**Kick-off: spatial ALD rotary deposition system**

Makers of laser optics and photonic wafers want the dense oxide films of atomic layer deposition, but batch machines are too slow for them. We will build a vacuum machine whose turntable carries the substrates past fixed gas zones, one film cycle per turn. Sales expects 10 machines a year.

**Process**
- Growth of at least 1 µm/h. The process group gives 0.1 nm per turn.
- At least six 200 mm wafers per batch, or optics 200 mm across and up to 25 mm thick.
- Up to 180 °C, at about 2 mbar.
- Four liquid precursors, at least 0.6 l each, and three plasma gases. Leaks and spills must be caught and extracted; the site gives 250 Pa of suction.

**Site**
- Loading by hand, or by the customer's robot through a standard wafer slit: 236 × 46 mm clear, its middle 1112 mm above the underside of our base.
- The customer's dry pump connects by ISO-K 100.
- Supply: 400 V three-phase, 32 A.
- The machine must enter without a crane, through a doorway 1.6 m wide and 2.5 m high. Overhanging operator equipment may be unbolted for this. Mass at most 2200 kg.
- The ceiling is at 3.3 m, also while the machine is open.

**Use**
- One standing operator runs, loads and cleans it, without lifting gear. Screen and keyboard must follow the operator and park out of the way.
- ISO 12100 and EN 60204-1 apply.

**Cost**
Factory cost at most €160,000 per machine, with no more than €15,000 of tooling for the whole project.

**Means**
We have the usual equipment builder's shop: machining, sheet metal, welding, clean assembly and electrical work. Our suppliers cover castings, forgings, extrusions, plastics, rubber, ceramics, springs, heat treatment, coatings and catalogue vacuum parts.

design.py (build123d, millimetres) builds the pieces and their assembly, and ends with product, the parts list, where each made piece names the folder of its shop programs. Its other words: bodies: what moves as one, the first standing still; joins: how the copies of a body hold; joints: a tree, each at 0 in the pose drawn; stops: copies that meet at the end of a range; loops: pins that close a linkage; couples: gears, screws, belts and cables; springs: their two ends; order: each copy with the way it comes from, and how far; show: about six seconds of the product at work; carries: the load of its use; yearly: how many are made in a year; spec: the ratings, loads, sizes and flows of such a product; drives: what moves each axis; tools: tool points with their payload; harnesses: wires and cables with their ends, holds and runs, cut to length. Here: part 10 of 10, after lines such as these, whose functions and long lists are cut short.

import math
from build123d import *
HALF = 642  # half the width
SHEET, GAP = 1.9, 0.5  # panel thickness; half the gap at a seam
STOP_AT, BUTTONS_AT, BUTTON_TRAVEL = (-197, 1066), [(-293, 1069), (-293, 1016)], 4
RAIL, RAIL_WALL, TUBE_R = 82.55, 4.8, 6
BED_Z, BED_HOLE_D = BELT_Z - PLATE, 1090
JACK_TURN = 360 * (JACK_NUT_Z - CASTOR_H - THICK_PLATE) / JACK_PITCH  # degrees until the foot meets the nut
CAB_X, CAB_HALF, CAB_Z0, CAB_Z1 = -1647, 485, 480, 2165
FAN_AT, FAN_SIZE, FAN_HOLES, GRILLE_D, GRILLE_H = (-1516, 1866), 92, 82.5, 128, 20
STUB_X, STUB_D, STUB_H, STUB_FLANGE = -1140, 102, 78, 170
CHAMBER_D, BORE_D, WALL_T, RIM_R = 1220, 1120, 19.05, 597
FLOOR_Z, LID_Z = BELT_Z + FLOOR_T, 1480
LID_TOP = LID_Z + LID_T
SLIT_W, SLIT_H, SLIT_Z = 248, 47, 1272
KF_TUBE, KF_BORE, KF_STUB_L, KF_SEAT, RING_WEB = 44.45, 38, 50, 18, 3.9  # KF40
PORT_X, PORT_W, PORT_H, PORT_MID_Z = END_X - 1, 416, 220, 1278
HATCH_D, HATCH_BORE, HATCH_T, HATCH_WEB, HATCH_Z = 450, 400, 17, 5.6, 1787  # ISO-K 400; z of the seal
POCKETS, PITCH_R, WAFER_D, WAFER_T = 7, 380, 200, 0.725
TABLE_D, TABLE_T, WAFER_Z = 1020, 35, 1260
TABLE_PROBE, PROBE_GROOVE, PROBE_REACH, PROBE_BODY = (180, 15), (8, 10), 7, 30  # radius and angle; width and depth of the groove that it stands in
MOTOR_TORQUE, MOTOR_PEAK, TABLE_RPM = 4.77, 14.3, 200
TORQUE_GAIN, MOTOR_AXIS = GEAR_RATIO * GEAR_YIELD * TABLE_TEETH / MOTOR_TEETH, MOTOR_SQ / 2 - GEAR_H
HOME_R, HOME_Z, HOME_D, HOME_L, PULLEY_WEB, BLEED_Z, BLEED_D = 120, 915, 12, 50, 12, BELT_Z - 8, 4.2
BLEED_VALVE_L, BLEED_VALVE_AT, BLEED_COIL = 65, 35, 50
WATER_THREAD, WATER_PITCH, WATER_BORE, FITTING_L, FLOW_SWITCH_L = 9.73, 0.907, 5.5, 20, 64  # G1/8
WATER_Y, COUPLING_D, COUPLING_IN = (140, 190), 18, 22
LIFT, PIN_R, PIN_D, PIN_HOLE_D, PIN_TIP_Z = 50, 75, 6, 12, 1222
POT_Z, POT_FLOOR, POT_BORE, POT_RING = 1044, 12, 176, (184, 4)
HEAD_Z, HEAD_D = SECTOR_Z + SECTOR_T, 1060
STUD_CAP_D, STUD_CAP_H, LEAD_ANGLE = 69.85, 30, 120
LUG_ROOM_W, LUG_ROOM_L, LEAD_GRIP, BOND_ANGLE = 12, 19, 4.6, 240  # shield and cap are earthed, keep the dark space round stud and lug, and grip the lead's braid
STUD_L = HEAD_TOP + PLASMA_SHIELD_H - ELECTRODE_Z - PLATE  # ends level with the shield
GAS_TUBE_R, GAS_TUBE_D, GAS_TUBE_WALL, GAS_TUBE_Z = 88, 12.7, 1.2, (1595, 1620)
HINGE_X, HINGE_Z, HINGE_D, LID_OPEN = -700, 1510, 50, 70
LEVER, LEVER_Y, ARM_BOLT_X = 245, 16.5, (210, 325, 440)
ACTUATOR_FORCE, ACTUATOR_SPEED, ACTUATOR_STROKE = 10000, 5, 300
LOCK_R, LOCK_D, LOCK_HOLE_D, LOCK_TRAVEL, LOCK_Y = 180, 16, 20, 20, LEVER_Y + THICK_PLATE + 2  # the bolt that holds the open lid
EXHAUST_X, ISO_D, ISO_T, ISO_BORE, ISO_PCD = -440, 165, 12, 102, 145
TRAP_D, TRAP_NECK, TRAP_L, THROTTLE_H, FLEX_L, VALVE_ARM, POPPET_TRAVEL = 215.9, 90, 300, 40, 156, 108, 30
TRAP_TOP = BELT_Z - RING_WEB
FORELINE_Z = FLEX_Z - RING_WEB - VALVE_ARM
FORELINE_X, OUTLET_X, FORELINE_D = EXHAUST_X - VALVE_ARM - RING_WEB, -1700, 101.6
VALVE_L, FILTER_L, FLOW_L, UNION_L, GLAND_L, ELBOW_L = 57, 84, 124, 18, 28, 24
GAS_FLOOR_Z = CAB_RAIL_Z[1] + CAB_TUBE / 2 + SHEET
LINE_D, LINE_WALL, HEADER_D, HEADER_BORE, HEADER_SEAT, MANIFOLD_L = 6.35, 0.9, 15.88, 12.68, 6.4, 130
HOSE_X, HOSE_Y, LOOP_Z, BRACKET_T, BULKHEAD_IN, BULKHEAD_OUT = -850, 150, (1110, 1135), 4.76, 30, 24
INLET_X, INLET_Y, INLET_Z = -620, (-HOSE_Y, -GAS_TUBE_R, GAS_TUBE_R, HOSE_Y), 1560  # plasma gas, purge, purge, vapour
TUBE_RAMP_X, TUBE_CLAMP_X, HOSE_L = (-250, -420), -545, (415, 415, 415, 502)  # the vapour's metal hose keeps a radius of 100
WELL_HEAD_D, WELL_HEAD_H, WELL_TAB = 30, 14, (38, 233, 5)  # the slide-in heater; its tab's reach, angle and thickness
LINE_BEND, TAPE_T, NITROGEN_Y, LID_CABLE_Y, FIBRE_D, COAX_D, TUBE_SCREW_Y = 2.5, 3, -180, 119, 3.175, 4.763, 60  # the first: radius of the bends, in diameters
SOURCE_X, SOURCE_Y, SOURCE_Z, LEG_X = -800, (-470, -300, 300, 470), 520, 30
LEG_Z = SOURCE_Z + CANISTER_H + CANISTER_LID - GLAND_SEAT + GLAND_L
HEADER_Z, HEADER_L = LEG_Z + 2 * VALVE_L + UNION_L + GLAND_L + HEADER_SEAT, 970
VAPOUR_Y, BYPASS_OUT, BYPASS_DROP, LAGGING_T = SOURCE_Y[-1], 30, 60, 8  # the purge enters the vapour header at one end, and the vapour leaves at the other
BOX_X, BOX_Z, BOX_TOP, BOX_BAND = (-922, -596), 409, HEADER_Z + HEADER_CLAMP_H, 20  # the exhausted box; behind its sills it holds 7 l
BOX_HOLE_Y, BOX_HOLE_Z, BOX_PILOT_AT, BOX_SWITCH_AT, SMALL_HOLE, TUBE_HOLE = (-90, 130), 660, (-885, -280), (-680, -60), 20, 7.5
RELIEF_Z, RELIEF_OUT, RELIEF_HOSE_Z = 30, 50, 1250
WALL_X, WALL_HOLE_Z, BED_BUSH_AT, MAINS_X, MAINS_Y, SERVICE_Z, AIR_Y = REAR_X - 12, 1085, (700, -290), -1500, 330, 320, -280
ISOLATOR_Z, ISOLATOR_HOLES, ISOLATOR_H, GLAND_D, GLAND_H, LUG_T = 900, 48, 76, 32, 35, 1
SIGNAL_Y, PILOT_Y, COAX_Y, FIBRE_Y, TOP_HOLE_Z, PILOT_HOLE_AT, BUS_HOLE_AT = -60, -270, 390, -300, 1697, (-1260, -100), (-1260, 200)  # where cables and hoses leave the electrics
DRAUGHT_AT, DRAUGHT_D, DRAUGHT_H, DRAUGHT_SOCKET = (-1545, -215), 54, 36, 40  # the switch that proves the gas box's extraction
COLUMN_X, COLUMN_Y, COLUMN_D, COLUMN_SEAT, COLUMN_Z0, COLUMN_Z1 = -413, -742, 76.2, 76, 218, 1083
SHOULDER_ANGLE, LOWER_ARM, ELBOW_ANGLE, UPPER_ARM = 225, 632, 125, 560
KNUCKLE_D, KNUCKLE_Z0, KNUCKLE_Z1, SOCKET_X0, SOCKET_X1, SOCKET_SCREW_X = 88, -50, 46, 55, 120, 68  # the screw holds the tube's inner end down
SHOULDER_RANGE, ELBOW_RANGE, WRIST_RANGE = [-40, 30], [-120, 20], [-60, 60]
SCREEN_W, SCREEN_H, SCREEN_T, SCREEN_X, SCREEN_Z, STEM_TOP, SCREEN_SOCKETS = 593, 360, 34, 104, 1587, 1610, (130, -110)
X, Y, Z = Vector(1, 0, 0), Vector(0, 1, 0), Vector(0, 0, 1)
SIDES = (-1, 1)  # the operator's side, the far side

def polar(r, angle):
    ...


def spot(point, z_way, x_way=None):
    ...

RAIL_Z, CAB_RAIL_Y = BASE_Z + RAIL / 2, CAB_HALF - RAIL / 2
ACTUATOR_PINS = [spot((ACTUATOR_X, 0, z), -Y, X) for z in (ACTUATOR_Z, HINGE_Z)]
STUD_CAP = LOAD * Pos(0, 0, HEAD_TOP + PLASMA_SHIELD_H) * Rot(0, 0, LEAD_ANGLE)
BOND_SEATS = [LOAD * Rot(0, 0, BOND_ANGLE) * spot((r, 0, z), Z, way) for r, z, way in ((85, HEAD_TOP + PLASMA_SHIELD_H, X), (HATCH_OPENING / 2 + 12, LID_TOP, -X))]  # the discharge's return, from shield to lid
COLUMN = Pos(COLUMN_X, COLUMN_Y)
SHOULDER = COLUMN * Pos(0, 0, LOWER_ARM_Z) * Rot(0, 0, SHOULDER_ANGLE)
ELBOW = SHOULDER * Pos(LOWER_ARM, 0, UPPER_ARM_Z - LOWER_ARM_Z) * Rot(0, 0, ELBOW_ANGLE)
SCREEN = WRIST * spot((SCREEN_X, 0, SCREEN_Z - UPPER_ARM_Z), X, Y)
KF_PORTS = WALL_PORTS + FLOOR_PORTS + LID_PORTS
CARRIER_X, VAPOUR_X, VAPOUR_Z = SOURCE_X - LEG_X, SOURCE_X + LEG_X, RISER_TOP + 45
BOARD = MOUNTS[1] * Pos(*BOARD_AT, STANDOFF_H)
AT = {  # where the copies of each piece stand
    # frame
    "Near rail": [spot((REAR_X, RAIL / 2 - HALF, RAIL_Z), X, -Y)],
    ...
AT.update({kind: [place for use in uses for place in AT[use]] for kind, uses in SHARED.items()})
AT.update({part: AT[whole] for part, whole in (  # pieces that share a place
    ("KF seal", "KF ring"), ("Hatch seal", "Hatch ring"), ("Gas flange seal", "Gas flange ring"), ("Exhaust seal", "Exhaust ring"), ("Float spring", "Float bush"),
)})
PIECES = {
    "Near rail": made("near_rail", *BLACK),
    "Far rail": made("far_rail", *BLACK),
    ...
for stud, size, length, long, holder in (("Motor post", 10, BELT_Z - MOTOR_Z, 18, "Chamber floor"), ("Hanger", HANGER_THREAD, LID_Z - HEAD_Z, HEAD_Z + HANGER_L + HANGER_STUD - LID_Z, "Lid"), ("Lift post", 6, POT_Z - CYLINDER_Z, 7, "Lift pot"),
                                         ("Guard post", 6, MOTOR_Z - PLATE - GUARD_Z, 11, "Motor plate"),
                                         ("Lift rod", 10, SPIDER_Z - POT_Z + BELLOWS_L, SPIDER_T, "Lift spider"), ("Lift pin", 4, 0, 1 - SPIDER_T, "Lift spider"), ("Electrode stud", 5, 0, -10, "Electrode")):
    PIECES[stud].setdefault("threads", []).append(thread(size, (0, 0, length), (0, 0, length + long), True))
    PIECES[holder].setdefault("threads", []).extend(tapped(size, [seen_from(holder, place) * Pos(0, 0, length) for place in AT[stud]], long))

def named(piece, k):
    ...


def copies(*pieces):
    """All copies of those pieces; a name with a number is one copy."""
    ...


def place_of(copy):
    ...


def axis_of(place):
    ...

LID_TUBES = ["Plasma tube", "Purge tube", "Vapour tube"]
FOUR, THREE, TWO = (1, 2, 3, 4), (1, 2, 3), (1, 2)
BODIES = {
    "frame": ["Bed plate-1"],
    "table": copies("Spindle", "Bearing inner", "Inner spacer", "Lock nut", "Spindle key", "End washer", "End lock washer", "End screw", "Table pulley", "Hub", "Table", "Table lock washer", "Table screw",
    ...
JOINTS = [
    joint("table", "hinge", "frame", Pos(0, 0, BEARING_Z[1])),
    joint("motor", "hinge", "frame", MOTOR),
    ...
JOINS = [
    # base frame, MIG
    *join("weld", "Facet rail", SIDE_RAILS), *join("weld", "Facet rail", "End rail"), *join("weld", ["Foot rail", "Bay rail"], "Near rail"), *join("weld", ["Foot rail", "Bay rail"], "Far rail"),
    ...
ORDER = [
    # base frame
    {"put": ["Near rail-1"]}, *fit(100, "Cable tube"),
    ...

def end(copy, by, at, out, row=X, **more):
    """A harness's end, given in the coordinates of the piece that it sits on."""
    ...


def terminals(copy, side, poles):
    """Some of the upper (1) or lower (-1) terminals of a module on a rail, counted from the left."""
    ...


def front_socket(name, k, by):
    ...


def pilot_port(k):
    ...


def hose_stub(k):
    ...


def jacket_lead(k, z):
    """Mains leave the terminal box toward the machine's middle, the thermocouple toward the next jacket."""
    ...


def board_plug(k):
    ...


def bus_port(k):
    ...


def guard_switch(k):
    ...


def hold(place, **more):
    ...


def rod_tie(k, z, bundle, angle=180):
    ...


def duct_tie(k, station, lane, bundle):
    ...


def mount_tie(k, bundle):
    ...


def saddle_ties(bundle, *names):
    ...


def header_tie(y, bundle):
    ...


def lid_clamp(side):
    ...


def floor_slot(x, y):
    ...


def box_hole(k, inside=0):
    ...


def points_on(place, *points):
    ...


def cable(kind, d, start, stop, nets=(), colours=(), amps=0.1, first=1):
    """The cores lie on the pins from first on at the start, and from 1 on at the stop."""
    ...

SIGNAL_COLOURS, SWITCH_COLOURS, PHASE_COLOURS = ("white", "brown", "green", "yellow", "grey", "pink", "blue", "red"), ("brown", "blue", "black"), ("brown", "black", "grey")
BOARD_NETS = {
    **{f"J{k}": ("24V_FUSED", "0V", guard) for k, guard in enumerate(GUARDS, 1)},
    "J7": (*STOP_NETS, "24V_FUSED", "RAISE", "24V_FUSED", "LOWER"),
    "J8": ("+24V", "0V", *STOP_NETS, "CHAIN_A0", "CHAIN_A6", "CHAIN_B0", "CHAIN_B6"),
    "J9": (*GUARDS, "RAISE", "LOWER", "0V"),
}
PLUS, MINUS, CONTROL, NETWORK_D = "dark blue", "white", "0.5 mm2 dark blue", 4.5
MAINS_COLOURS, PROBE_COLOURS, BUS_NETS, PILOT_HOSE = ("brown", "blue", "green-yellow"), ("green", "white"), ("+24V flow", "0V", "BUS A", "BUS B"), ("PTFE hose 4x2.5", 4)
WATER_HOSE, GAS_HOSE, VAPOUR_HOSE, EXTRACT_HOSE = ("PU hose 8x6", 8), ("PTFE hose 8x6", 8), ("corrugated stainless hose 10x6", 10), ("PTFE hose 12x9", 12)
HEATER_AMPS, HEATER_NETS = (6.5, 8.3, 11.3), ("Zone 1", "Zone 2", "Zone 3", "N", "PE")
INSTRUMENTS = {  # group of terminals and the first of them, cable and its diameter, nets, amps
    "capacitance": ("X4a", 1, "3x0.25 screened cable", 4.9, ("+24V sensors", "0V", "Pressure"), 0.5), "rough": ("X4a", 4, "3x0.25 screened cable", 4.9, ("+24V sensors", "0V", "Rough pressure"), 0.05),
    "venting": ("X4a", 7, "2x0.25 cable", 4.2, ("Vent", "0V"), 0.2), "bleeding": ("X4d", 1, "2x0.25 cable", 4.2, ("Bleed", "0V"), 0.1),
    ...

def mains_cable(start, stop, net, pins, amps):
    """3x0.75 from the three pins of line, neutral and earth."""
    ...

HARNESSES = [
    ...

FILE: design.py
    {"name": "Air", "after": "@service plate",
     "ends": {**{f"v{k}": front_socket("Valve island", k, "fitting") for k in range(4)}, "inlet": end("Air regulator-1", "fitting", (0, 0, -22), -Z),
              "isolation": end("Valve body-1", "fitting", (85, -55, 0), -Y), "up": end("Air fitting-1", "fitting", (0, 0, 22), Z), "down": end("Air fitting-2", "fitting", (0, 0, 22), Z)},
     "holds": {"y": {"at": [-1150, -385, 1145], "along": [0.45, -0.3, -0.84]}, "m1": mount_tie(3, 14.4), "m2": mount_tie(4, 14.4), **{f"d{k}": duct_tie(1, k, 3, 12.5) for k in (0, 1, 2)},
               "t1": rod_tie(1, 500, 12), "t2": rod_tie(1, 760, 12, 90)},
     "runs": [*[[f"v{k}", length, "y"] for k, length in enumerate((135, 120, 115, 115))], {"via": ["y", 170, "m1", 330, "m2"], "cover": "ties"},
              ["m2", 765, floor_slot(-1137, -350), [-1120, -180, 340], [-1010, -122, 270], "d0", 370, "d1", 472, "d2"],
              ["d2", 412, [110, -160, 330], "t1", 270, "t2"], ["m2", 780, floor_slot(-1180, -380), [-1300, -330, 370], "inlet"],
              ["d1", 255, [-400, -140, 305], "isolation"], ["t2", 400, [330, -170, 853], "up"], ["t2", 445, [320, -170, 930], "down"]],
     "cables": [cable("PU hose 6x4", 6, f"v{k}", port) for k, port in enumerate(("inlet", "isolation", "up", "down"))]},
    {"name": "Lid actuator", "after": named("Floor duct screw", 6),
     "ends": {"relay": terminals("Lid reverser-1", 1, (3, 4)), "motor": end("Actuator case-1", "lead", (-54, 0, 0), -Z)},
     "holds": {"m": mount_tie(10, 6.9)},
     "runs": [["relay", 560, [-1115, -108, 1650], [-1115, -108, 1690], [-1095, -160, 1725], [WALL_X, -200, TOP_HOLE_Z], [-920, -195, 1740], "m", 295, [-900, -90, 2050], "motor"]],
     "cables": [cable("2x1.5 cable", 6.9, "relay", "motor", ("LID+", "LID-"), ("brown", "blue"), 8, first=3)]},
    {"name": "Fan", "after": named("Floor duct screw", 6),
     "ends": {"output": terminals("Digital module-1", 1, range(15, 19)), "fan": end("Fan frame-1", "JST XH 2", (0, -FAN_SIZE / 2 + 1, -25), -Z),
              "switch": end("Draught switch-1", "M12 3", (DRAUGHT_SOCKET, 0, -DRAUGHT_H / 2), X, Y)},
     "holds": {"m": mount_tie(7, 7.5), **saddle_ties(4.2, "draught")},
     "runs": [["output", 690, [-1118, 152, 1650], [-1120, 152, 1690], [-1150, 80, 1740], [-1230, -270, 1745], "m", 140, "draught", 185, [FAN_AT[0], -412, GAS_FLOOR_Z], "fan"], ["m", 175, "switch"]],
     "cables": [cable("2x0.25 cable", 4.2, "output", "fan", ("Fan +24V", "0V"), ("brown", "blue"), 0.2, first=17),
                cable("2x0.25 cable", 4.2, "output", "switch", ("+24V", "Draught"), ("brown", "black"), 0.01, first=15)]},
    {"name": "Guards", "after": "@end shroud",
     "ends": {**{f"J{k}": board_plug(k) | {"fitted_in_place": True} for k in (*FOUR, 7)}, **{f"s{k}": guard_switch(k) for k in (1, 2, 3)}, "s4": end("Lid switch-1", "M8 3", (-93, 0, -12), -X, Y),
              **{f"b{k}": end(f"Contact block-{k}", "ferrule", (0, 0, -45), -Z, pitch=6) for k in (1, 2, 3)}},
     "holds": {"y1": hold(BOARD * spot((55, -80, 65), (1, -1, 0))), **{f"m{k}": mount_tie(k, 4.3 if k in (12, 13, 22) else 12.5) for k in (5, *range(11, 18), 22)},
               "y2": hold(spot((650, -270, 1065), (1, 0, -0.3)))},
     "runs": [*[[f"J{k}", 145 - 15 * k, "y1"] for k in FOUR], ["J7", 150, "y1"], ["y2", 110, "b1"], ["y2", 75, "b2"], ["y2", 95, "b3"],
              {"via": ["y1", 130, "m5", 295, [-1078, -415, 1170], [-1062, -385, 1100], [WALL_X, -380, WALL_HOLE_Z], "m11", 280, "m14", 440, "m15", 475, "m16", 520, "m17", 105, "y2"], "cover": "braid"},
              ["m11", 215, "s1"], ["m11", 190, "m12", 640, "m13", 160, "s2"], ["m17", 430, [615, -250, 1020], [590, -160, 840], "s3"], ["m17", 530, [*BED_BUSH_AT, BED_Z], "m22", 205, "s4"]],
     "cables": [cable("3x0.25 cable", 4.3, f"J{k}", f"s{k}", BOARD_NETS[f"J{k}"], SWITCH_COLOURS, 0.05) for k in FOUR],
     "wires": [[net, f"J7.{k}", pin, CONTROL, 0.05] for k, (net, pin) in enumerate(zip(BOARD_NETS["J7"], "b1.1 b1.2 b1.3 b1.4 b2.1 b2.2 b3.1 b3.2".split()), 1)]},
    {"name": "Door switches", "after": "@isolator panel",
     "ends": {"J5": board_plug(5), "J6": board_plug(6), "s5": guard_switch(4), "s6": guard_switch(5)},
     "holds": {"y": hold(BOARD * spot((85, 15, 50), (0.5, 1, -0.2))), **{f"m{k}": mount_tie(k, 8.6) for k in (6, 8, 9)}},
     "runs": [["J5", 85, "y"], ["J6", 73, "y"], {"via": ["y", 120, "m6", 305, [-1125, -440, 1640], [-1130, -418, 1715], "m8", 480, "m9"], "cover": "ties"}, ["m9", 285, "s5"], ["m9", 285, "s6"]],
     "cables": [cable("3x0.25 cable", 4.3, f"J{k}", f"s{k}", BOARD_NETS[f"J{k}"], SWITCH_COLOURS, 0.05) for k in (5, 6)]},
    {"name": "Console", "after": named("Tie mount", 21),
     "ends": {"row": terminals("Terminal row-3", -1, TWO), "bus": bus_port(0),
              **{name: end("Screen case-1", plug, (SCREEN_SOCKETS[0] + x, SCREEN_SOCKETS[1], -11), Y, fitted_in_place=True) for name, plug, x in (("power", "pluggable 5.08 2", -15), ("network", "RJ45", 15))}},
     "holds": {"y": hold(spot((-1100, 150, 1170), (0, -0.6, -0.8))), **{f"m{k}": mount_tie(k, 10) for k in (18, 19, 21)}, "d0": duct_tie(1, 0, -3, 10), "d1": duct_tie(1, 1, -3, 10)},
     "runs": [["row", 120, "y"], ["bus", 385, [-1122, 334, 1435], [-1122, 334, 1395], [-1125, 260, 1280], "y"], ["m21", 115, "power"], ["m21", 105, "network"],
              {"via": ["y", 295, [WALL_X, 60, WALL_HOLE_Z], "m18", 415, "m19", 440, [-985, -185, 400], "d0", 370, "d1", 3535, [-440, -215, 325], [COLUMN_X, -330, 260], [COLUMN_X, RAIL - HALF + 60, RAIL_Z],
                       *points_on(COLUMN, (0, 60, RAIL_Z), (0, -10, RAIL_Z + 60), (0, 0, COLUMN_Z1)), *points_on(SHOULDER, (SOCKET_X0, 0, 0), (LOWER_ARM - SOCKET_X0, 0, 0), (LOWER_ARM, 0, KNUCKLE_Z1)),
                       *points_on(ELBOW, (SOCKET_X0, 0, 0), (UPPER_ARM - SOCKET_X0, 0, 0), (UPPER_ARM, 0, KNUCKLE_Z1)), *points_on(SCREEN, (0, 35, -SCREEN_X), (65, 105, -60)), "m21"], "cover": "braid"}],
     "cables": [cable("2x0.75 flex cable", 5.6, "row", "power", ("+24V console", "0V"), ("brown", "blue"), 2.5), cable("Cat6 patch cable", NETWORK_D, "bus", "network")]},
    *[{"name": f"{probe} thermocouple", "after": "@heater",
       "ends": {"probe": end(f"Thermocouple-{k}", "lead", (5, 0, -7), X, Y), "pins": end("Thermocouple feedthrough-1", "weld", (4 * SIDES[k - 1], 0, -30), -Z, Y, pitch=10)},
       "runs": [{"via": ["probe", 165, "pins"], "cover": "twisted"}],
       "wires": [[probe + pole, f"probe.{n}", f"pins.{n}", f"0.25 mm2 PTFE {colour}", 0.001] for n, (pole, colour) in enumerate(zip("+-", PROBE_COLOURS), 1)]} for k, probe in enumerate(("Heat", "Limit"), 1)],
    {"name": "Electrode lead", "after": "Plasma feedthrough-1",
     "ends": {"stud": end("Electrode stud-1", "ring M5", (0, 0, STUD_L), (*polar(1, LEAD_ANGLE), 0), Z), "pin": end("Plasma feedthrough-1", "lead", (0, 0, -100), -Z)},
     "runs": [["stud", 17, "cap", 425, [300, 140, 1365], [205, 305, 1395], "pin"]], "holds": {"cap": hold(STUD_CAP * spot((STUD_CAP_D / 2 - 7, 0, LEAD_GRIP / 2), X), by="Stud cap-1", after="Stud cap-1")},
     "cables": [cable("1x1 screened PTFE cable, bare braid, 1000 V", LEAD_GRIP, "stud", "pin", ["Electrode"], ["white"], 1.2)]},
    {"name": "Head earth", "after": named("Bond screw", 2), "ends": {name: end(named("Bond screw", k), "ring M5", (0, 0, -LUG_T), X, Z) for k, name in enumerate(("shield", "lid"), 1)},
     "runs": [["shield", 245, *points_on(BOND_SEATS[0], (50, 0, 40), (55, 0, 170)), "lid"]], "wires": [["PE", "shield.1", "lid.1", "2.5 mm2 PTFE green-yellow"]]},
    {"name": "Well heating", "after": "Tube tape-1",
     "ends": {"tape": end("Tube tape-1", "lead", (GAS_TUBE_D / 2 + TAPE_T, 50, GAS_TUBE_Z[1] - LID_TOP), X, Y), "well": end("Well heater-1", "lead", (WELL_HEAD_D / 2, 0, WELL_HEAD_H / 2), X, Y)},
     "runs": [["tape", 165, "well"]], "cables": [mains_cable("tape", "well", "Lines", (1, 2, 3), 0.2)]},
    *[{"name": f"Valve heating {k}", "after": jacket,
       "ends": {"tape": end("Line tape-1", "lead", (HEADER_D / 2 + TAPE_T, y - math.copysign(35, y), 0), X, Y), "jacket": end(jacket, "lead", (-math.copysign(LEG_X + 14.25 + LAGGING_T, y), 0, LEG_Z - SOURCE_Z + 90), X * -y, Y)},
       "runs": [["tape", 170, "jacket"]], "cables": [mains_cable("tape", "jacket", "Lines", (1, 2, 3), 0.35)]} for k, (jacket, y) in enumerate(zip(copies("Valve jacket"), SOURCE_Y), 1)],
    {"name": "Shroud extract", "after": "Joint shroud-2", "ends": {"shroud": hose_stub(1), "pipe": hose_stub(2)}, "runs": [["shroud", 91, "pipe"]], "cables": [cable(*EXTRACT_HOSE, "shroud", "pipe")]},
    {"name": "Relief", "after": "@extract pipe", "ends": {"valve": end("Relief valve-1", "fitting", (-RELIEF_OUT, 0, RELIEF_Z), -X, Y), "pipe": hose_stub(3)},
     "holds": saddle_ties(EXTRACT_HOSE[1], "relief 1", "relief 2", "relief 3"),
     "runs": [["valve", 300, "relief 1", 410, [*polar(RIM_R, 68), FLOOR_Z + 22], "relief 2", 410, [*polar(RIM_R, 110), FLOOR_Z + 22], "relief 3", 465, "pipe"]], "cables": [cable(*EXTRACT_HOSE, "valve", "pipe")]},
    {"name": "Heater", "after": "Duct cover-7",
     "ends": {"row": terminals("Terminal row-1", -1, range(3, 8)), "plug": end("Heater feedthrough-1", "M23 6", (0, 0, 92), Z)},
     "holds": {**{f"d{k}": duct_tie(1, k, 0, 10.5) for k in (0, 1, 2)}, "t1": rod_tie(1, 450, 10.5, 270), "t2": rod_tie(1, 700, 10.5, 270)},
     "runs": [["row", 860, [-1160, 90, 600], floor_slot(-1200, -140), [-1120, -140, 330], [-1010, -155, 270], "d0", 370, "d1", 472, "d2", 345, [90, -220, 325], "t1", 256, "t2", 340, "plug"]],
     "cables": [cable("5x2.5 cable", 10.5, "row", "plug", HEATER_NETS, (*PHASE_COLOURS, *MAINS_COLOURS[1:]), max(HEATER_AMPS), 3)]},
    {"name": "Source heating", "after": "Duct cover-7",
     "ends": {"row": terminals("Terminal row-1", -1, [*range(8, 18), *range(20, 25)]), **{f"j{k}": jacket_lead(k, 18) for k in FOUR},
              "tape": end("Line tape-1", "lead", (0, -90, -HEADER_D / 2 - TAPE_T), -Z)},
     "holds": saddle_ties(17, "jackets") | saddle_ties(11, "jacket 1", "jacket 2") | {"box": hold(spot(box_hole(0, 25), X))},
     "runs": [{"via": ["row", 765, [-1165, 20, 605], floor_slot(-1175, -100), [-1120, -90, 365], [-1000, -90, 385], "jackets"], "cover": "ties"}, ["jackets", 170, box_hole(0), "box", 235, "tape"],
              ["box", 240, [-850, -100, 580], "jacket 1", 285, [-905, -330, 505], "j1"], ["jacket 1", 110, "j2"], ["box", 365, [-850, -30, 590], "jacket 2", 285, [-905, 330, 505], "j4"], ["jacket 2", 110, "j3"]],
     "cables": [*[mains_cable("row", f"j{k}", f"Jacket {k}", (7 + k, 12 + k, 20 + k), 1.1) for k in FOUR], mains_cable("row", "tape", "Lines", (12, 17, 20), 3.6)]},
    {"name": "Tube heating", "after": "Line tape-1",
     "ends": {"line": end("Line tape-1", "lead", ((HOSE_X - VAPOUR_X) / 2, HOSE_Y, VAPOUR_Z - HEADER_Z + LINE_D / 2 + TAPE_T), Z),
              "tube": end("Tube tape-1", "lead", (TUBE_CLAMP_X + GAS_TUBE_R + 45, HOSE_Y + GAS_TUBE_D / 2 + TAPE_T, INLET_Z - LID_TOP), Y)},
     "holds": saddle_ties(6.4, "tape lid"),
     "runs": [["line", 770, [-795, 175, 1150], [-795, 175, 1480], [-700, 178, 1575], "tape lid", 84, "tube"]], "cables": [mains_cable("line", "tube", "Lines", (1, 2, 3), 0.9)]},
    {"name": "Instruments", "after": "Duct cover-7",
     "ends": {"X3": terminals("Terminal row-3", -1, range(17, 25)), "X3a": terminals("Terminal row-3", -1, range(5, 17)),
              **{f"X4{name}": terminals("Terminal row-4", -1, range(*span)) for name, span in zip("abc", ((1, 9), (9, 16), (17, 23)))},
              "capacitance": end("Capacitance gauge-1", "D-sub 9", (0, 0, 158), Z), "rough": end("Pirani gauge-1", "M12 3", (0, 0, 100), Z), "venting": end("Vent valve-1", "M8 3", (0, 0, 104), Z, keyed="labels"),
              "X4d": terminals("Terminal row-4", -1, (16, 24)), "bleeding": end("Vent tee-1", "M8 3", (-BLEED_VALVE_AT, -BLEED_COIL, 20), -Y, X, keyed="labels"),
              "home": end("Home sensor-1", "M12 3", (0, 0, HOME_L), Z), "heat": end("Thermocouple feedthrough-1", "push-pull 4", (0, 0, 52), Z),
              "table": end("Table probe-1", "M12 3", (0, 0, PROBE_BODY), Z, keyed="labels"), "water": end("Flow switch-1", "M12 3", (0, -24, FLOW_SWITCH_L / 2), -Y, keyed="labels"),
              "suction": end("Draught switch-2", "M12 3", (DRAUGHT_SOCKET, 0, -DRAUGHT_H / 2), X, Y, keyed="labels"),
              "bolt": guard_switch(6), "enable": end("Contact block-4", "ferrule", (0, 0, -45), -Z, pitch=6),
              **{name: end(f"Reed switch-{k}", "lead", (0, 9, 0.5), Z) for k, name in enumerate(("down", "up"), 1)}, **{f"p{k}": jacket_lead(k, 42) for k in FOUR}},
     "holds": {"y": hold(spot((-1095, -30, 1150), (0.3, -0.3, -0.9))), "rod": rod_tie(2, 920, 9, 0), "post": hold(AT["Lift post"][1] * Pos(10.5, 0, 125), tie="Lift post-2"),
               "box": hold(spot(box_hole(1, 25), X)), **saddle_ties(22, "signals"), **saddle_ties(18, "fork"), **saddle_ties(15, "gauge"), **saddle_ties(11, "probes", "sensors"),
               **saddle_ties(13, "pirani"), **saddle_ties(8, "vent", "probe 1", "probe 2")},
     "runs": [["X3", 175, "y"], {"via": ["X3a", 230, "y"], "cover": "ties"}, ["X4a", 145, "y"], ["X4b", 130, "y"], ["X4c", 135, "y"], ["X4d", 135, "y"],
              {"via": ["y", 170, [WALL_X, SIGNAL_Y, WALL_HOLE_Z], "signals", 315, "fork", 500, [-610, 200, 1085], "gauge", 305, "pirani", 500, "sensors", 470, [230, 330, 1050], "rod"], "cover": "ties"},
              ["fork", 365, "vent", 355, "venting"], ["vent", 355, "heat"], ["vent", 285, "bleeding"], ["gauge", 355, "capacitance"], ["pirani", 330, "rough"], ["rod", 345, [110, 140, 1050], "home"], ["rod", 330, [310, 95, 1015], "post", 125, "down"], ["post", 100, "up"],
              {"via": ["signals", 445, [-930, 40, 980], "probes"], "cover": "ties"}, ["probes", 170, box_hole(1), "box", 470, [-860, 60, 640], [-905, -90, 610], "probe 1", 180, "p1"], ["probe 1", 125, "p2"],
              ["box", 210, [-860, 190, 645], "probe 2", 180, "p4"], ["probe 2", 125, "p3"],
              ["signals", 385, [-800, 20, 1085], [-780, 90, 1150], "bolt"], ["fork", 300, [-620, -150, 1000], "suction"],
              ["sensors", 575, [480, 370, 1050], "enable"], ["sensors", 420, [260, 380, 1080], "water"], ["rod", 255, [190, 110, 990], "table"]],
     "cables": [cable(kind, d, row, name, nets, PROBE_COLOURS * 2 if nets[0][-1] == "+" else SWITCH_COLOURS, amps, first) for name, (row, first, kind, d, nets, amps) in INSTRUMENTS.items()]},
    {"name": "Flow controllers", "after": "Duct cover-7",
     "ends": {"row": terminals("Terminal row-2", -1, range(9, 13)), **{f"f{k}": end(f"Flow controller-{k}", "D-sub 9", (115, 0, FLOW_L / 2), X, Z, keyed="labels") for k in range(1, 7)}},
     "holds": saddle_ties(5.2, "bus"),
     "runs": [["row", 1090, [-1130, 285, 1215], [-1215, 260, 1300], [*BUS_HOLE_AT, GAS_FLOOR_Z], [-1255, 300, 2000], "f6", 130, "f5", 365, "bus", 370, "f4", 270, "f3", 270, "f2", 130, "f1"]],
     "cables": [cable("4x0.25 screened cable", 5.2, start, f"f{k}", BUS_NETS, ("brown", "blue", "white", "black"), 0.25 * k, 9 if k == 6 else 1) for k, start in enumerate(("f2", "f3", "f4", "f5", "f6", "row"), 1)]},
    {"name": "Gas pilots", "after": "Duct cover-7",
     "ends": {**{f"i{k}": front_socket("Valve island", 18 - k, "fitting") for k in range(1, 7)}, **{f"v{k}": pilot_port(k) for k in range(1, 7)}},
     "holds": {"y": hold(spot((-1225, -255, 1360), (-0.2, 0.2, 1))), **saddle_ties(12, "pilots"), **saddle_ties(7, "far pilots")},
     "runs": [*[[f"i{k}", 145, "y"] for k in range(1, 7)], {"via": ["y", 575, [*PILOT_HOLE_AT, GAS_FLOOR_Z], "pilots"], "cover": "ties"},
              *[["pilots", length, f"v{k}"] for k, length in enumerate((370, 295, 230, 185), 1)], ["pilots", 350, "far pilots", 160, "v5"], ["far pilots", 235, "v6"]],
     "cables": [cable(*PILOT_HOSE, f"i{k}", f"v{k}") for k in range(1, 7)]},
    {"name": "Source pilots", "after": "Duct cover-7",
     "ends": {**{f"i{k}": front_socket("Valve island", socket, "fitting") for k, socket in enumerate((*range(4, 12), 18), 7)}, **{f"v{k}": pilot_port(k) for k in range(7, 16)}},
     "holds": {"y": hold(spot((-1185, PILOT_Y, 1150), (0.3, 0, -1))), "h0": header_tie(-170, 15), "h1": header_tie(-400, 10), "h2": header_tie(130, 11), "h3": header_tie(420, 10)},
     "runs": [*[[f"i{k}", 140 if k < 11 else 120, "y"] for k in range(7, 16)], {"via": ["h0", 290, "h1"], "cover": "ties"}, ["h1", 245, [-815, -420, 812], [-745, -372, 815], "v15"],
              {"via": ["y", 605, [WALL_X, PILOT_Y, WALL_HOLE_Z], [-905, -290, 990], [*BOX_PILOT_AT, BOX_TOP], [-865, -235, 835], "h0", 310, "h2", 300, "h3"], "cover": "ties"},
              *[["h1" if SOURCE_Y[(k - 7) % 4] < 0 else "h3", length, f"v{k}"] for k, length in enumerate((200, 110, 165, 185, 210, 140, 185, 195), 7)]],
     "cables": [cable(*PILOT_HOSE, f"i{k}", f"v{k}") for k in range(7, 16)]},
    {"name": "Nitrogen", "after": "@service plate",
     "ends": {"inlet": end("Nitrogen regulator-1", "fitting", (0, 0, -22), -Z), "tee": end("Vent tee-1", "fitting", (20, 0, 20), X, Y)},
     "holds": {**{f"d{k}": duct_tie(1, k, -1, 6) for k in (0, 1)}, **saddle_ties(6, "nitrogen")},
     "runs": [["inlet", 775, [-1100, -172, 275], "d0", 370, "d1", 785, [-380, -200, 340], "nitrogen", 415, "tee"]], "cables": [cable("PTFE hose 6x4", 6, "inlet", "tee")]},
    {"name": "Water", "after": "@service plate",
     "ends": {**{name: end(f"Water coupling-{k}", "fitting", (0, 0, -COUPLING_IN), -Z) for k, name in enumerate(("supply", "return"), 1)},
              "jacket": end("Water fitting-1", "fitting", (0, 0, FITTING_L), Z), "switch": end("Flow switch-1", "fitting", (0, 0, FLOW_SWITCH_L), Z)},
     "holds": {"y": hold(spot((-1450, sum(WATER_Y) / 2, 300), X)), **{f"d{k}": duct_tie(2, k, 0, 14) for k in (0, 1, 2)}, "t1": rod_tie(2, 420, 14, 270), "t2": rod_tie(2, 780, 14, 270)},
     "runs": [["supply", 190, "y"], ["return", 190, "y"], ["y", 595, [-1100, 158, 275], "d0", 370, "d1", 472, "d2", 340, [110, 190, 290], "t1", 366, "t2"],
              ["t2", 405, [150, 170, 980], [115, 115, 1070], "jacket"], ["t2", 310, "switch"]],
     "cables": [cable(*WATER_HOSE, "supply", "jacket"), cable(*WATER_HOSE, "switch", "return")]},
    {"name": "Water link", "after": "Water fitting-3", "ends": {name: end(f"Water fitting-{k}", "fitting", (0, 0, FITTING_L), Z) for k, name in enumerate(("jacket", "floor"), 2)},
     "runs": [["jacket", 470, [-90, -140, 1060], [20, -190, 1040], [160, -155, 1030], "floor"]], "cables": [cable(*WATER_HOSE, "jacket", "floor")]},
    {"name": "Seal bleed", "after": "Vent tee-1", "ends": {"valve": end("Vent tee-1", "fitting", (-BLEED_VALVE_L, 0, 20), -X, Y), "bleed": end("Bleed fitting-1", "fitting", (0, 0, 18), Z)},
     "runs": [["valve", 440, [-280, -130, 1060], "bleed"]], "cables": [cable("PTFE hose 6x4", 6, "valve", "bleed")]},
    {"name": "Plasma", "after": "Duct cover-7", "ends": {"supply": front_socket("Plasma supply", 0, "BNC"), "lid": end("Plasma feedthrough-1", "BNC", (0, 0, 58), Z)},
     "holds": saddle_ties(COAX_D, "coax in", "coax out", "coax mast", "coax lid", "coax end") | {"clamp": lid_clamp(1)},
     "runs": [["supply", 525, [-1380, 400, 900], "coax in", 260, [WALL_X, COAX_Y, WALL_HOLE_Z], "coax out", 415, [-880, 255, 1090], [-893, 210, 1175], "coax mast", 585, [-800, LID_CABLE_Y, 1540], "clamp",
               385, [-330, 130, 1545], "coax lid", 260, "coax end", 265, "lid"]], "cables": [cable("coax", COAX_D, "supply", "lid") | {"amps": 1.2}]},
    {"name": "Fibres", "after": "Duct cover-7",
     "ends": {**{name: front_socket("Spectrometer", k, "SMA") | {"keyed": "coloured boots"} for k, name in enumerate(("lamp", "detector"))},
              **{name: end(f"Monitor window-{k}", "SMA", (0, 0, 78), Z) for k, name in enumerate(("lower", "upper"), 1)}},
     "holds": {"y": hold(spot((-1150, FIBRE_Y, 1700), X)), "clamp": lid_clamp(-1), **saddle_ties(6, "fibres"),
               **saddle_ties(3, "fibre mast", "fibre lid", "fibre end", "fibre low", "fibre floor", "fibre window")},
     "runs": [["lamp", 250, "y"], ["detector", 250, "y"], ["y", 405, [WALL_X, FIBRE_Y, TOP_HOLE_Z], "fibres"],
              ["fibres", 400, [-960, -280, 1290], [-900, -205, 1225], "fibre mast", 555, [-800, -LID_CABLE_Y, 1540], "clamp", 385, [-330, -130, 1545], "fibre lid", 280, "fibre end", 285, "upper"],
              ["fibres", 550, [-880, -330, 1230], [-800, -350, 1095], "fibre low", 570, "fibre floor", 335, "fibre window", 315, "lower"]],
     "cables": [cable("fibre", 3, "lamp", "upper"), cable("fibre", 3, "detector", "lower")]},
]

product = {
    "name": "Rotary spatial plasma ALD machine",
    "yearly": 10,
    "pieces": PIECES,
    "bodies": BODIES,
    "joins": JOINS,
    "joints": JOINTS,
    "loops": [{"between": ["actuator rod", "lid"], "at": list(ACTUATOR_PINS[1].position), "axis": [0, 1, 0]}],
    "couples": [{"follows": "motor", "drive": "table", "between": ["Motor pulley-1", "Table pulley-1"], "belt": "Belt-1"}],  # 24 and 120 teeth, 5 to 1
    "springs": [{"copy": copy, "from": ["frame", [PITCH_R, 0, POT_Z]], "to": ["wafer lift", list(place_of(copy).position)]} for copy in copies("Lift bellows", "Lift spring")],
    "stops": [{"joint": name, "at": at, "between": pair} for name, span, pair in (
        ("shoulder", SHOULDER_RANGE, ["Stop screw M16-1", "Column-1"]), ("elbow", ELBOW_RANGE, ["Elbow pivot-1", named("Knuckle stop", 1)]), ("wrist", WRIST_RANGE, ["Stem-1", named("Knuckle stop", 2)]),
        ("lid", [0], ["Lid-1", "Chamber flange-1"]), *[(f"jack {k}", [JACK_TURN], [f"Jack foot-{k}", f"Jack nut-{k}"]) for k in FOUR],
        ("lid lock", [0], ["Lock bolt-1", "Lock stop-1"]), ("lid lock", [LOCK_TRAVEL], ["Lock bolt-1", "Lock sleeve-1"]),
        ("isolation valve", [0, POPPET_TRAVEL], ["Valve poppet-1", "Valve body-1"]), ("stop button", [0, BUTTON_TRAVEL], ["Stop head-1", "Stop guard-1"]),
        *[(f"lid button {k}", [0, BUTTON_TRAVEL], [f"Button cap-{k}", f"Button barrel-{k}"]) for k in THREE]) for at in span],
    "drives": [
        {"joint": "table", "by": ["Motor case-1", "Motor shaft-1"], "rated": MOTOR_TORQUE * TORQUE_GAIN, "peak": MOTOR_PEAK * TORQUE_GAIN, "speed": 6 * TABLE_RPM, "brake": False},
        # the lid's torque is that when shut, and falls to 1310 when open; its brake is the actuator's self-locking screw
        {"joint": "lid", "by": ["Actuator case-1", "Actuator rod-1"], "rated": ACTUATOR_FORCE * LEVER / 1000, "peak": ACTUATOR_FORCE * LEVER / 1000, "speed": round(math.degrees(ACTUATOR_SPEED / LEVER), 1), "brake": True},
        {"joint": "wafer lift", "by": ["Cylinder body-1", "Cylinder rod-1"], "rated": 415, "peak": 480, "speed": 50, "brake": False},  # at 6 bar
        {"joint": "throttle", "by": ["Throttle body-1", "Throttle disc-1"], "rated": 2, "peak": 2.5, "speed": 180, "brake": False},
        {"joint": "isolation valve", "by": ["Valve body-1", "Valve poppet-1"], "rated": 1800, "peak": 3600, "speed": 40, "brake": False},
        {"joint": "fan", "by": ["Fan frame-1", "Fan rotor-1"], "rated": 0.01, "peak": 0.015, "speed": 16800, "brake": False},
    ],
    "tools": [{"on": "Table-1", "at": [PITCH_R, 0, WAFER_Z], "payload_kg": 15}],  # seven silica blanks 200 x 30
    "carries": [{"on": ["Tray-1"], "newtons": 100}],  # a keyboard and two resting hands
    "order": ORDER,
    "harnesses": HARNESSES,
    "show": [
        {"move": {"lid": LID_OPEN, "elbow": -45}, "seconds": 1.5},
        {"move": {"wafer lift": LIFT}, "seconds": 0.5},
        {"move": {"wafer lift": 0}, "seconds": 0.5},
        {"move": {"table": 360, "fan": 1440}, "seconds": 2.5, "steady": True},
        {"move": {"lid": 0, "elbow": 0}, "seconds": 1.5},
        {"move": {"isolation valve": POPPET_TRAVEL, "throttle": 60, "table": 720}, "seconds": 0.5},
    ],

    "spec": {
        "grams": 1900000,
        "size": [None, None, round(CAB_Z1 + SHEET + STUB_H)],
        "loads": [{"joint": "table", "newton_metres": MOTOR_TORQUE * TORQUE_GAIN}],
        "volts": 400, "watts": 12000, "rpm": TABLE_RPM, "wafer": WAFER_D, "mbar": 2, "range_c": [25, 200], "bake_c": 120, "meets": ["O2 plasma"],
        "hot": {copy: 260 for copy in copies("Inner element", "Middle element", "Outer element")},
        "flows": [{"of": "nitrogen", "bar": 0.2, "in": [EXHAUST_X, 0, FLOOR_Z - 5], "out": [OUTLET_X + 5, 0, FORELINE_Z], "bore": 25,
                   "open": {"isolation valve": POPPET_TRAVEL, "throttle": 90}, "shut": {"isolation valve": 0}},
                  *[{"of": gas, "bar": 0.2, "in": [INLET_X + 5, y, INLET_Z], "out": [*polar(GAS_TUBE_R, angle), HEAD_Z - 5], "bore": 4}
                    for gas, y, angle in zip(("oxygen", "nitrogen", "nitrogen", "nitrogen"), INLET_Y, (0, -90, 90, 180))]],
        "vacuum": copies("Chamber floor", "Chamber wall", "Chamber flange", "Slit channel", "Slit port", "Slit blank", "Lid", "Hatch neck", "Hatch flange", "Hatch blank", "Gas flange", "Spindle housing", "Lift pot", "Trap shell", "Trap collar", "Trap end", "Trap neck", "Foreline"),
        "wetted": copies("Canister", "Canister lid", "Source header", "Bypass line", "Vapour line", *LID_TUBES, "Head plate", "Injector", "Purge sector", "Electrode", "Table", "Carrier", "Liner",
                         "Collector", "Flue wall", "Flue cap", "Flue tunnel", "Vapour header", "Header stub"),
        "mates": [["Hatch flange-1", "ISO-K400 flange", [PITCH_R, 0, HATCH_Z - HATCH_WEB / 2], [0, 0, 1]],
                  ["Slit port-1", "slit 200", [PORT_X, 0, SLIT_Z], [1, 0, 0]],
                  ["Outlet flange-1", "ISO-K100 flange", [OUTLET_X, 0, FORELINE_Z], [-1, 0, 0]],
                  ["Foreline flange-3", "ISO-F100 flange", [EXHAUST_X, 0, TRAP_TOP], [0, 0, 1]],
                  ["Gas flange-1", "ISO-F200 flange", [0, 0, LID_TOP + RING_WEB], [0, 0, -1]],
                  ["KF stub-1", "KF40 flange", list(KF_PORTS[0].position), axis_of(KF_PORTS[0])],
                  ["Carrier-1", "wafer pocket 200", [PITCH_R, 0, WAFER_Z - WAFER_T], [0, 0, 1]]],
    },
}
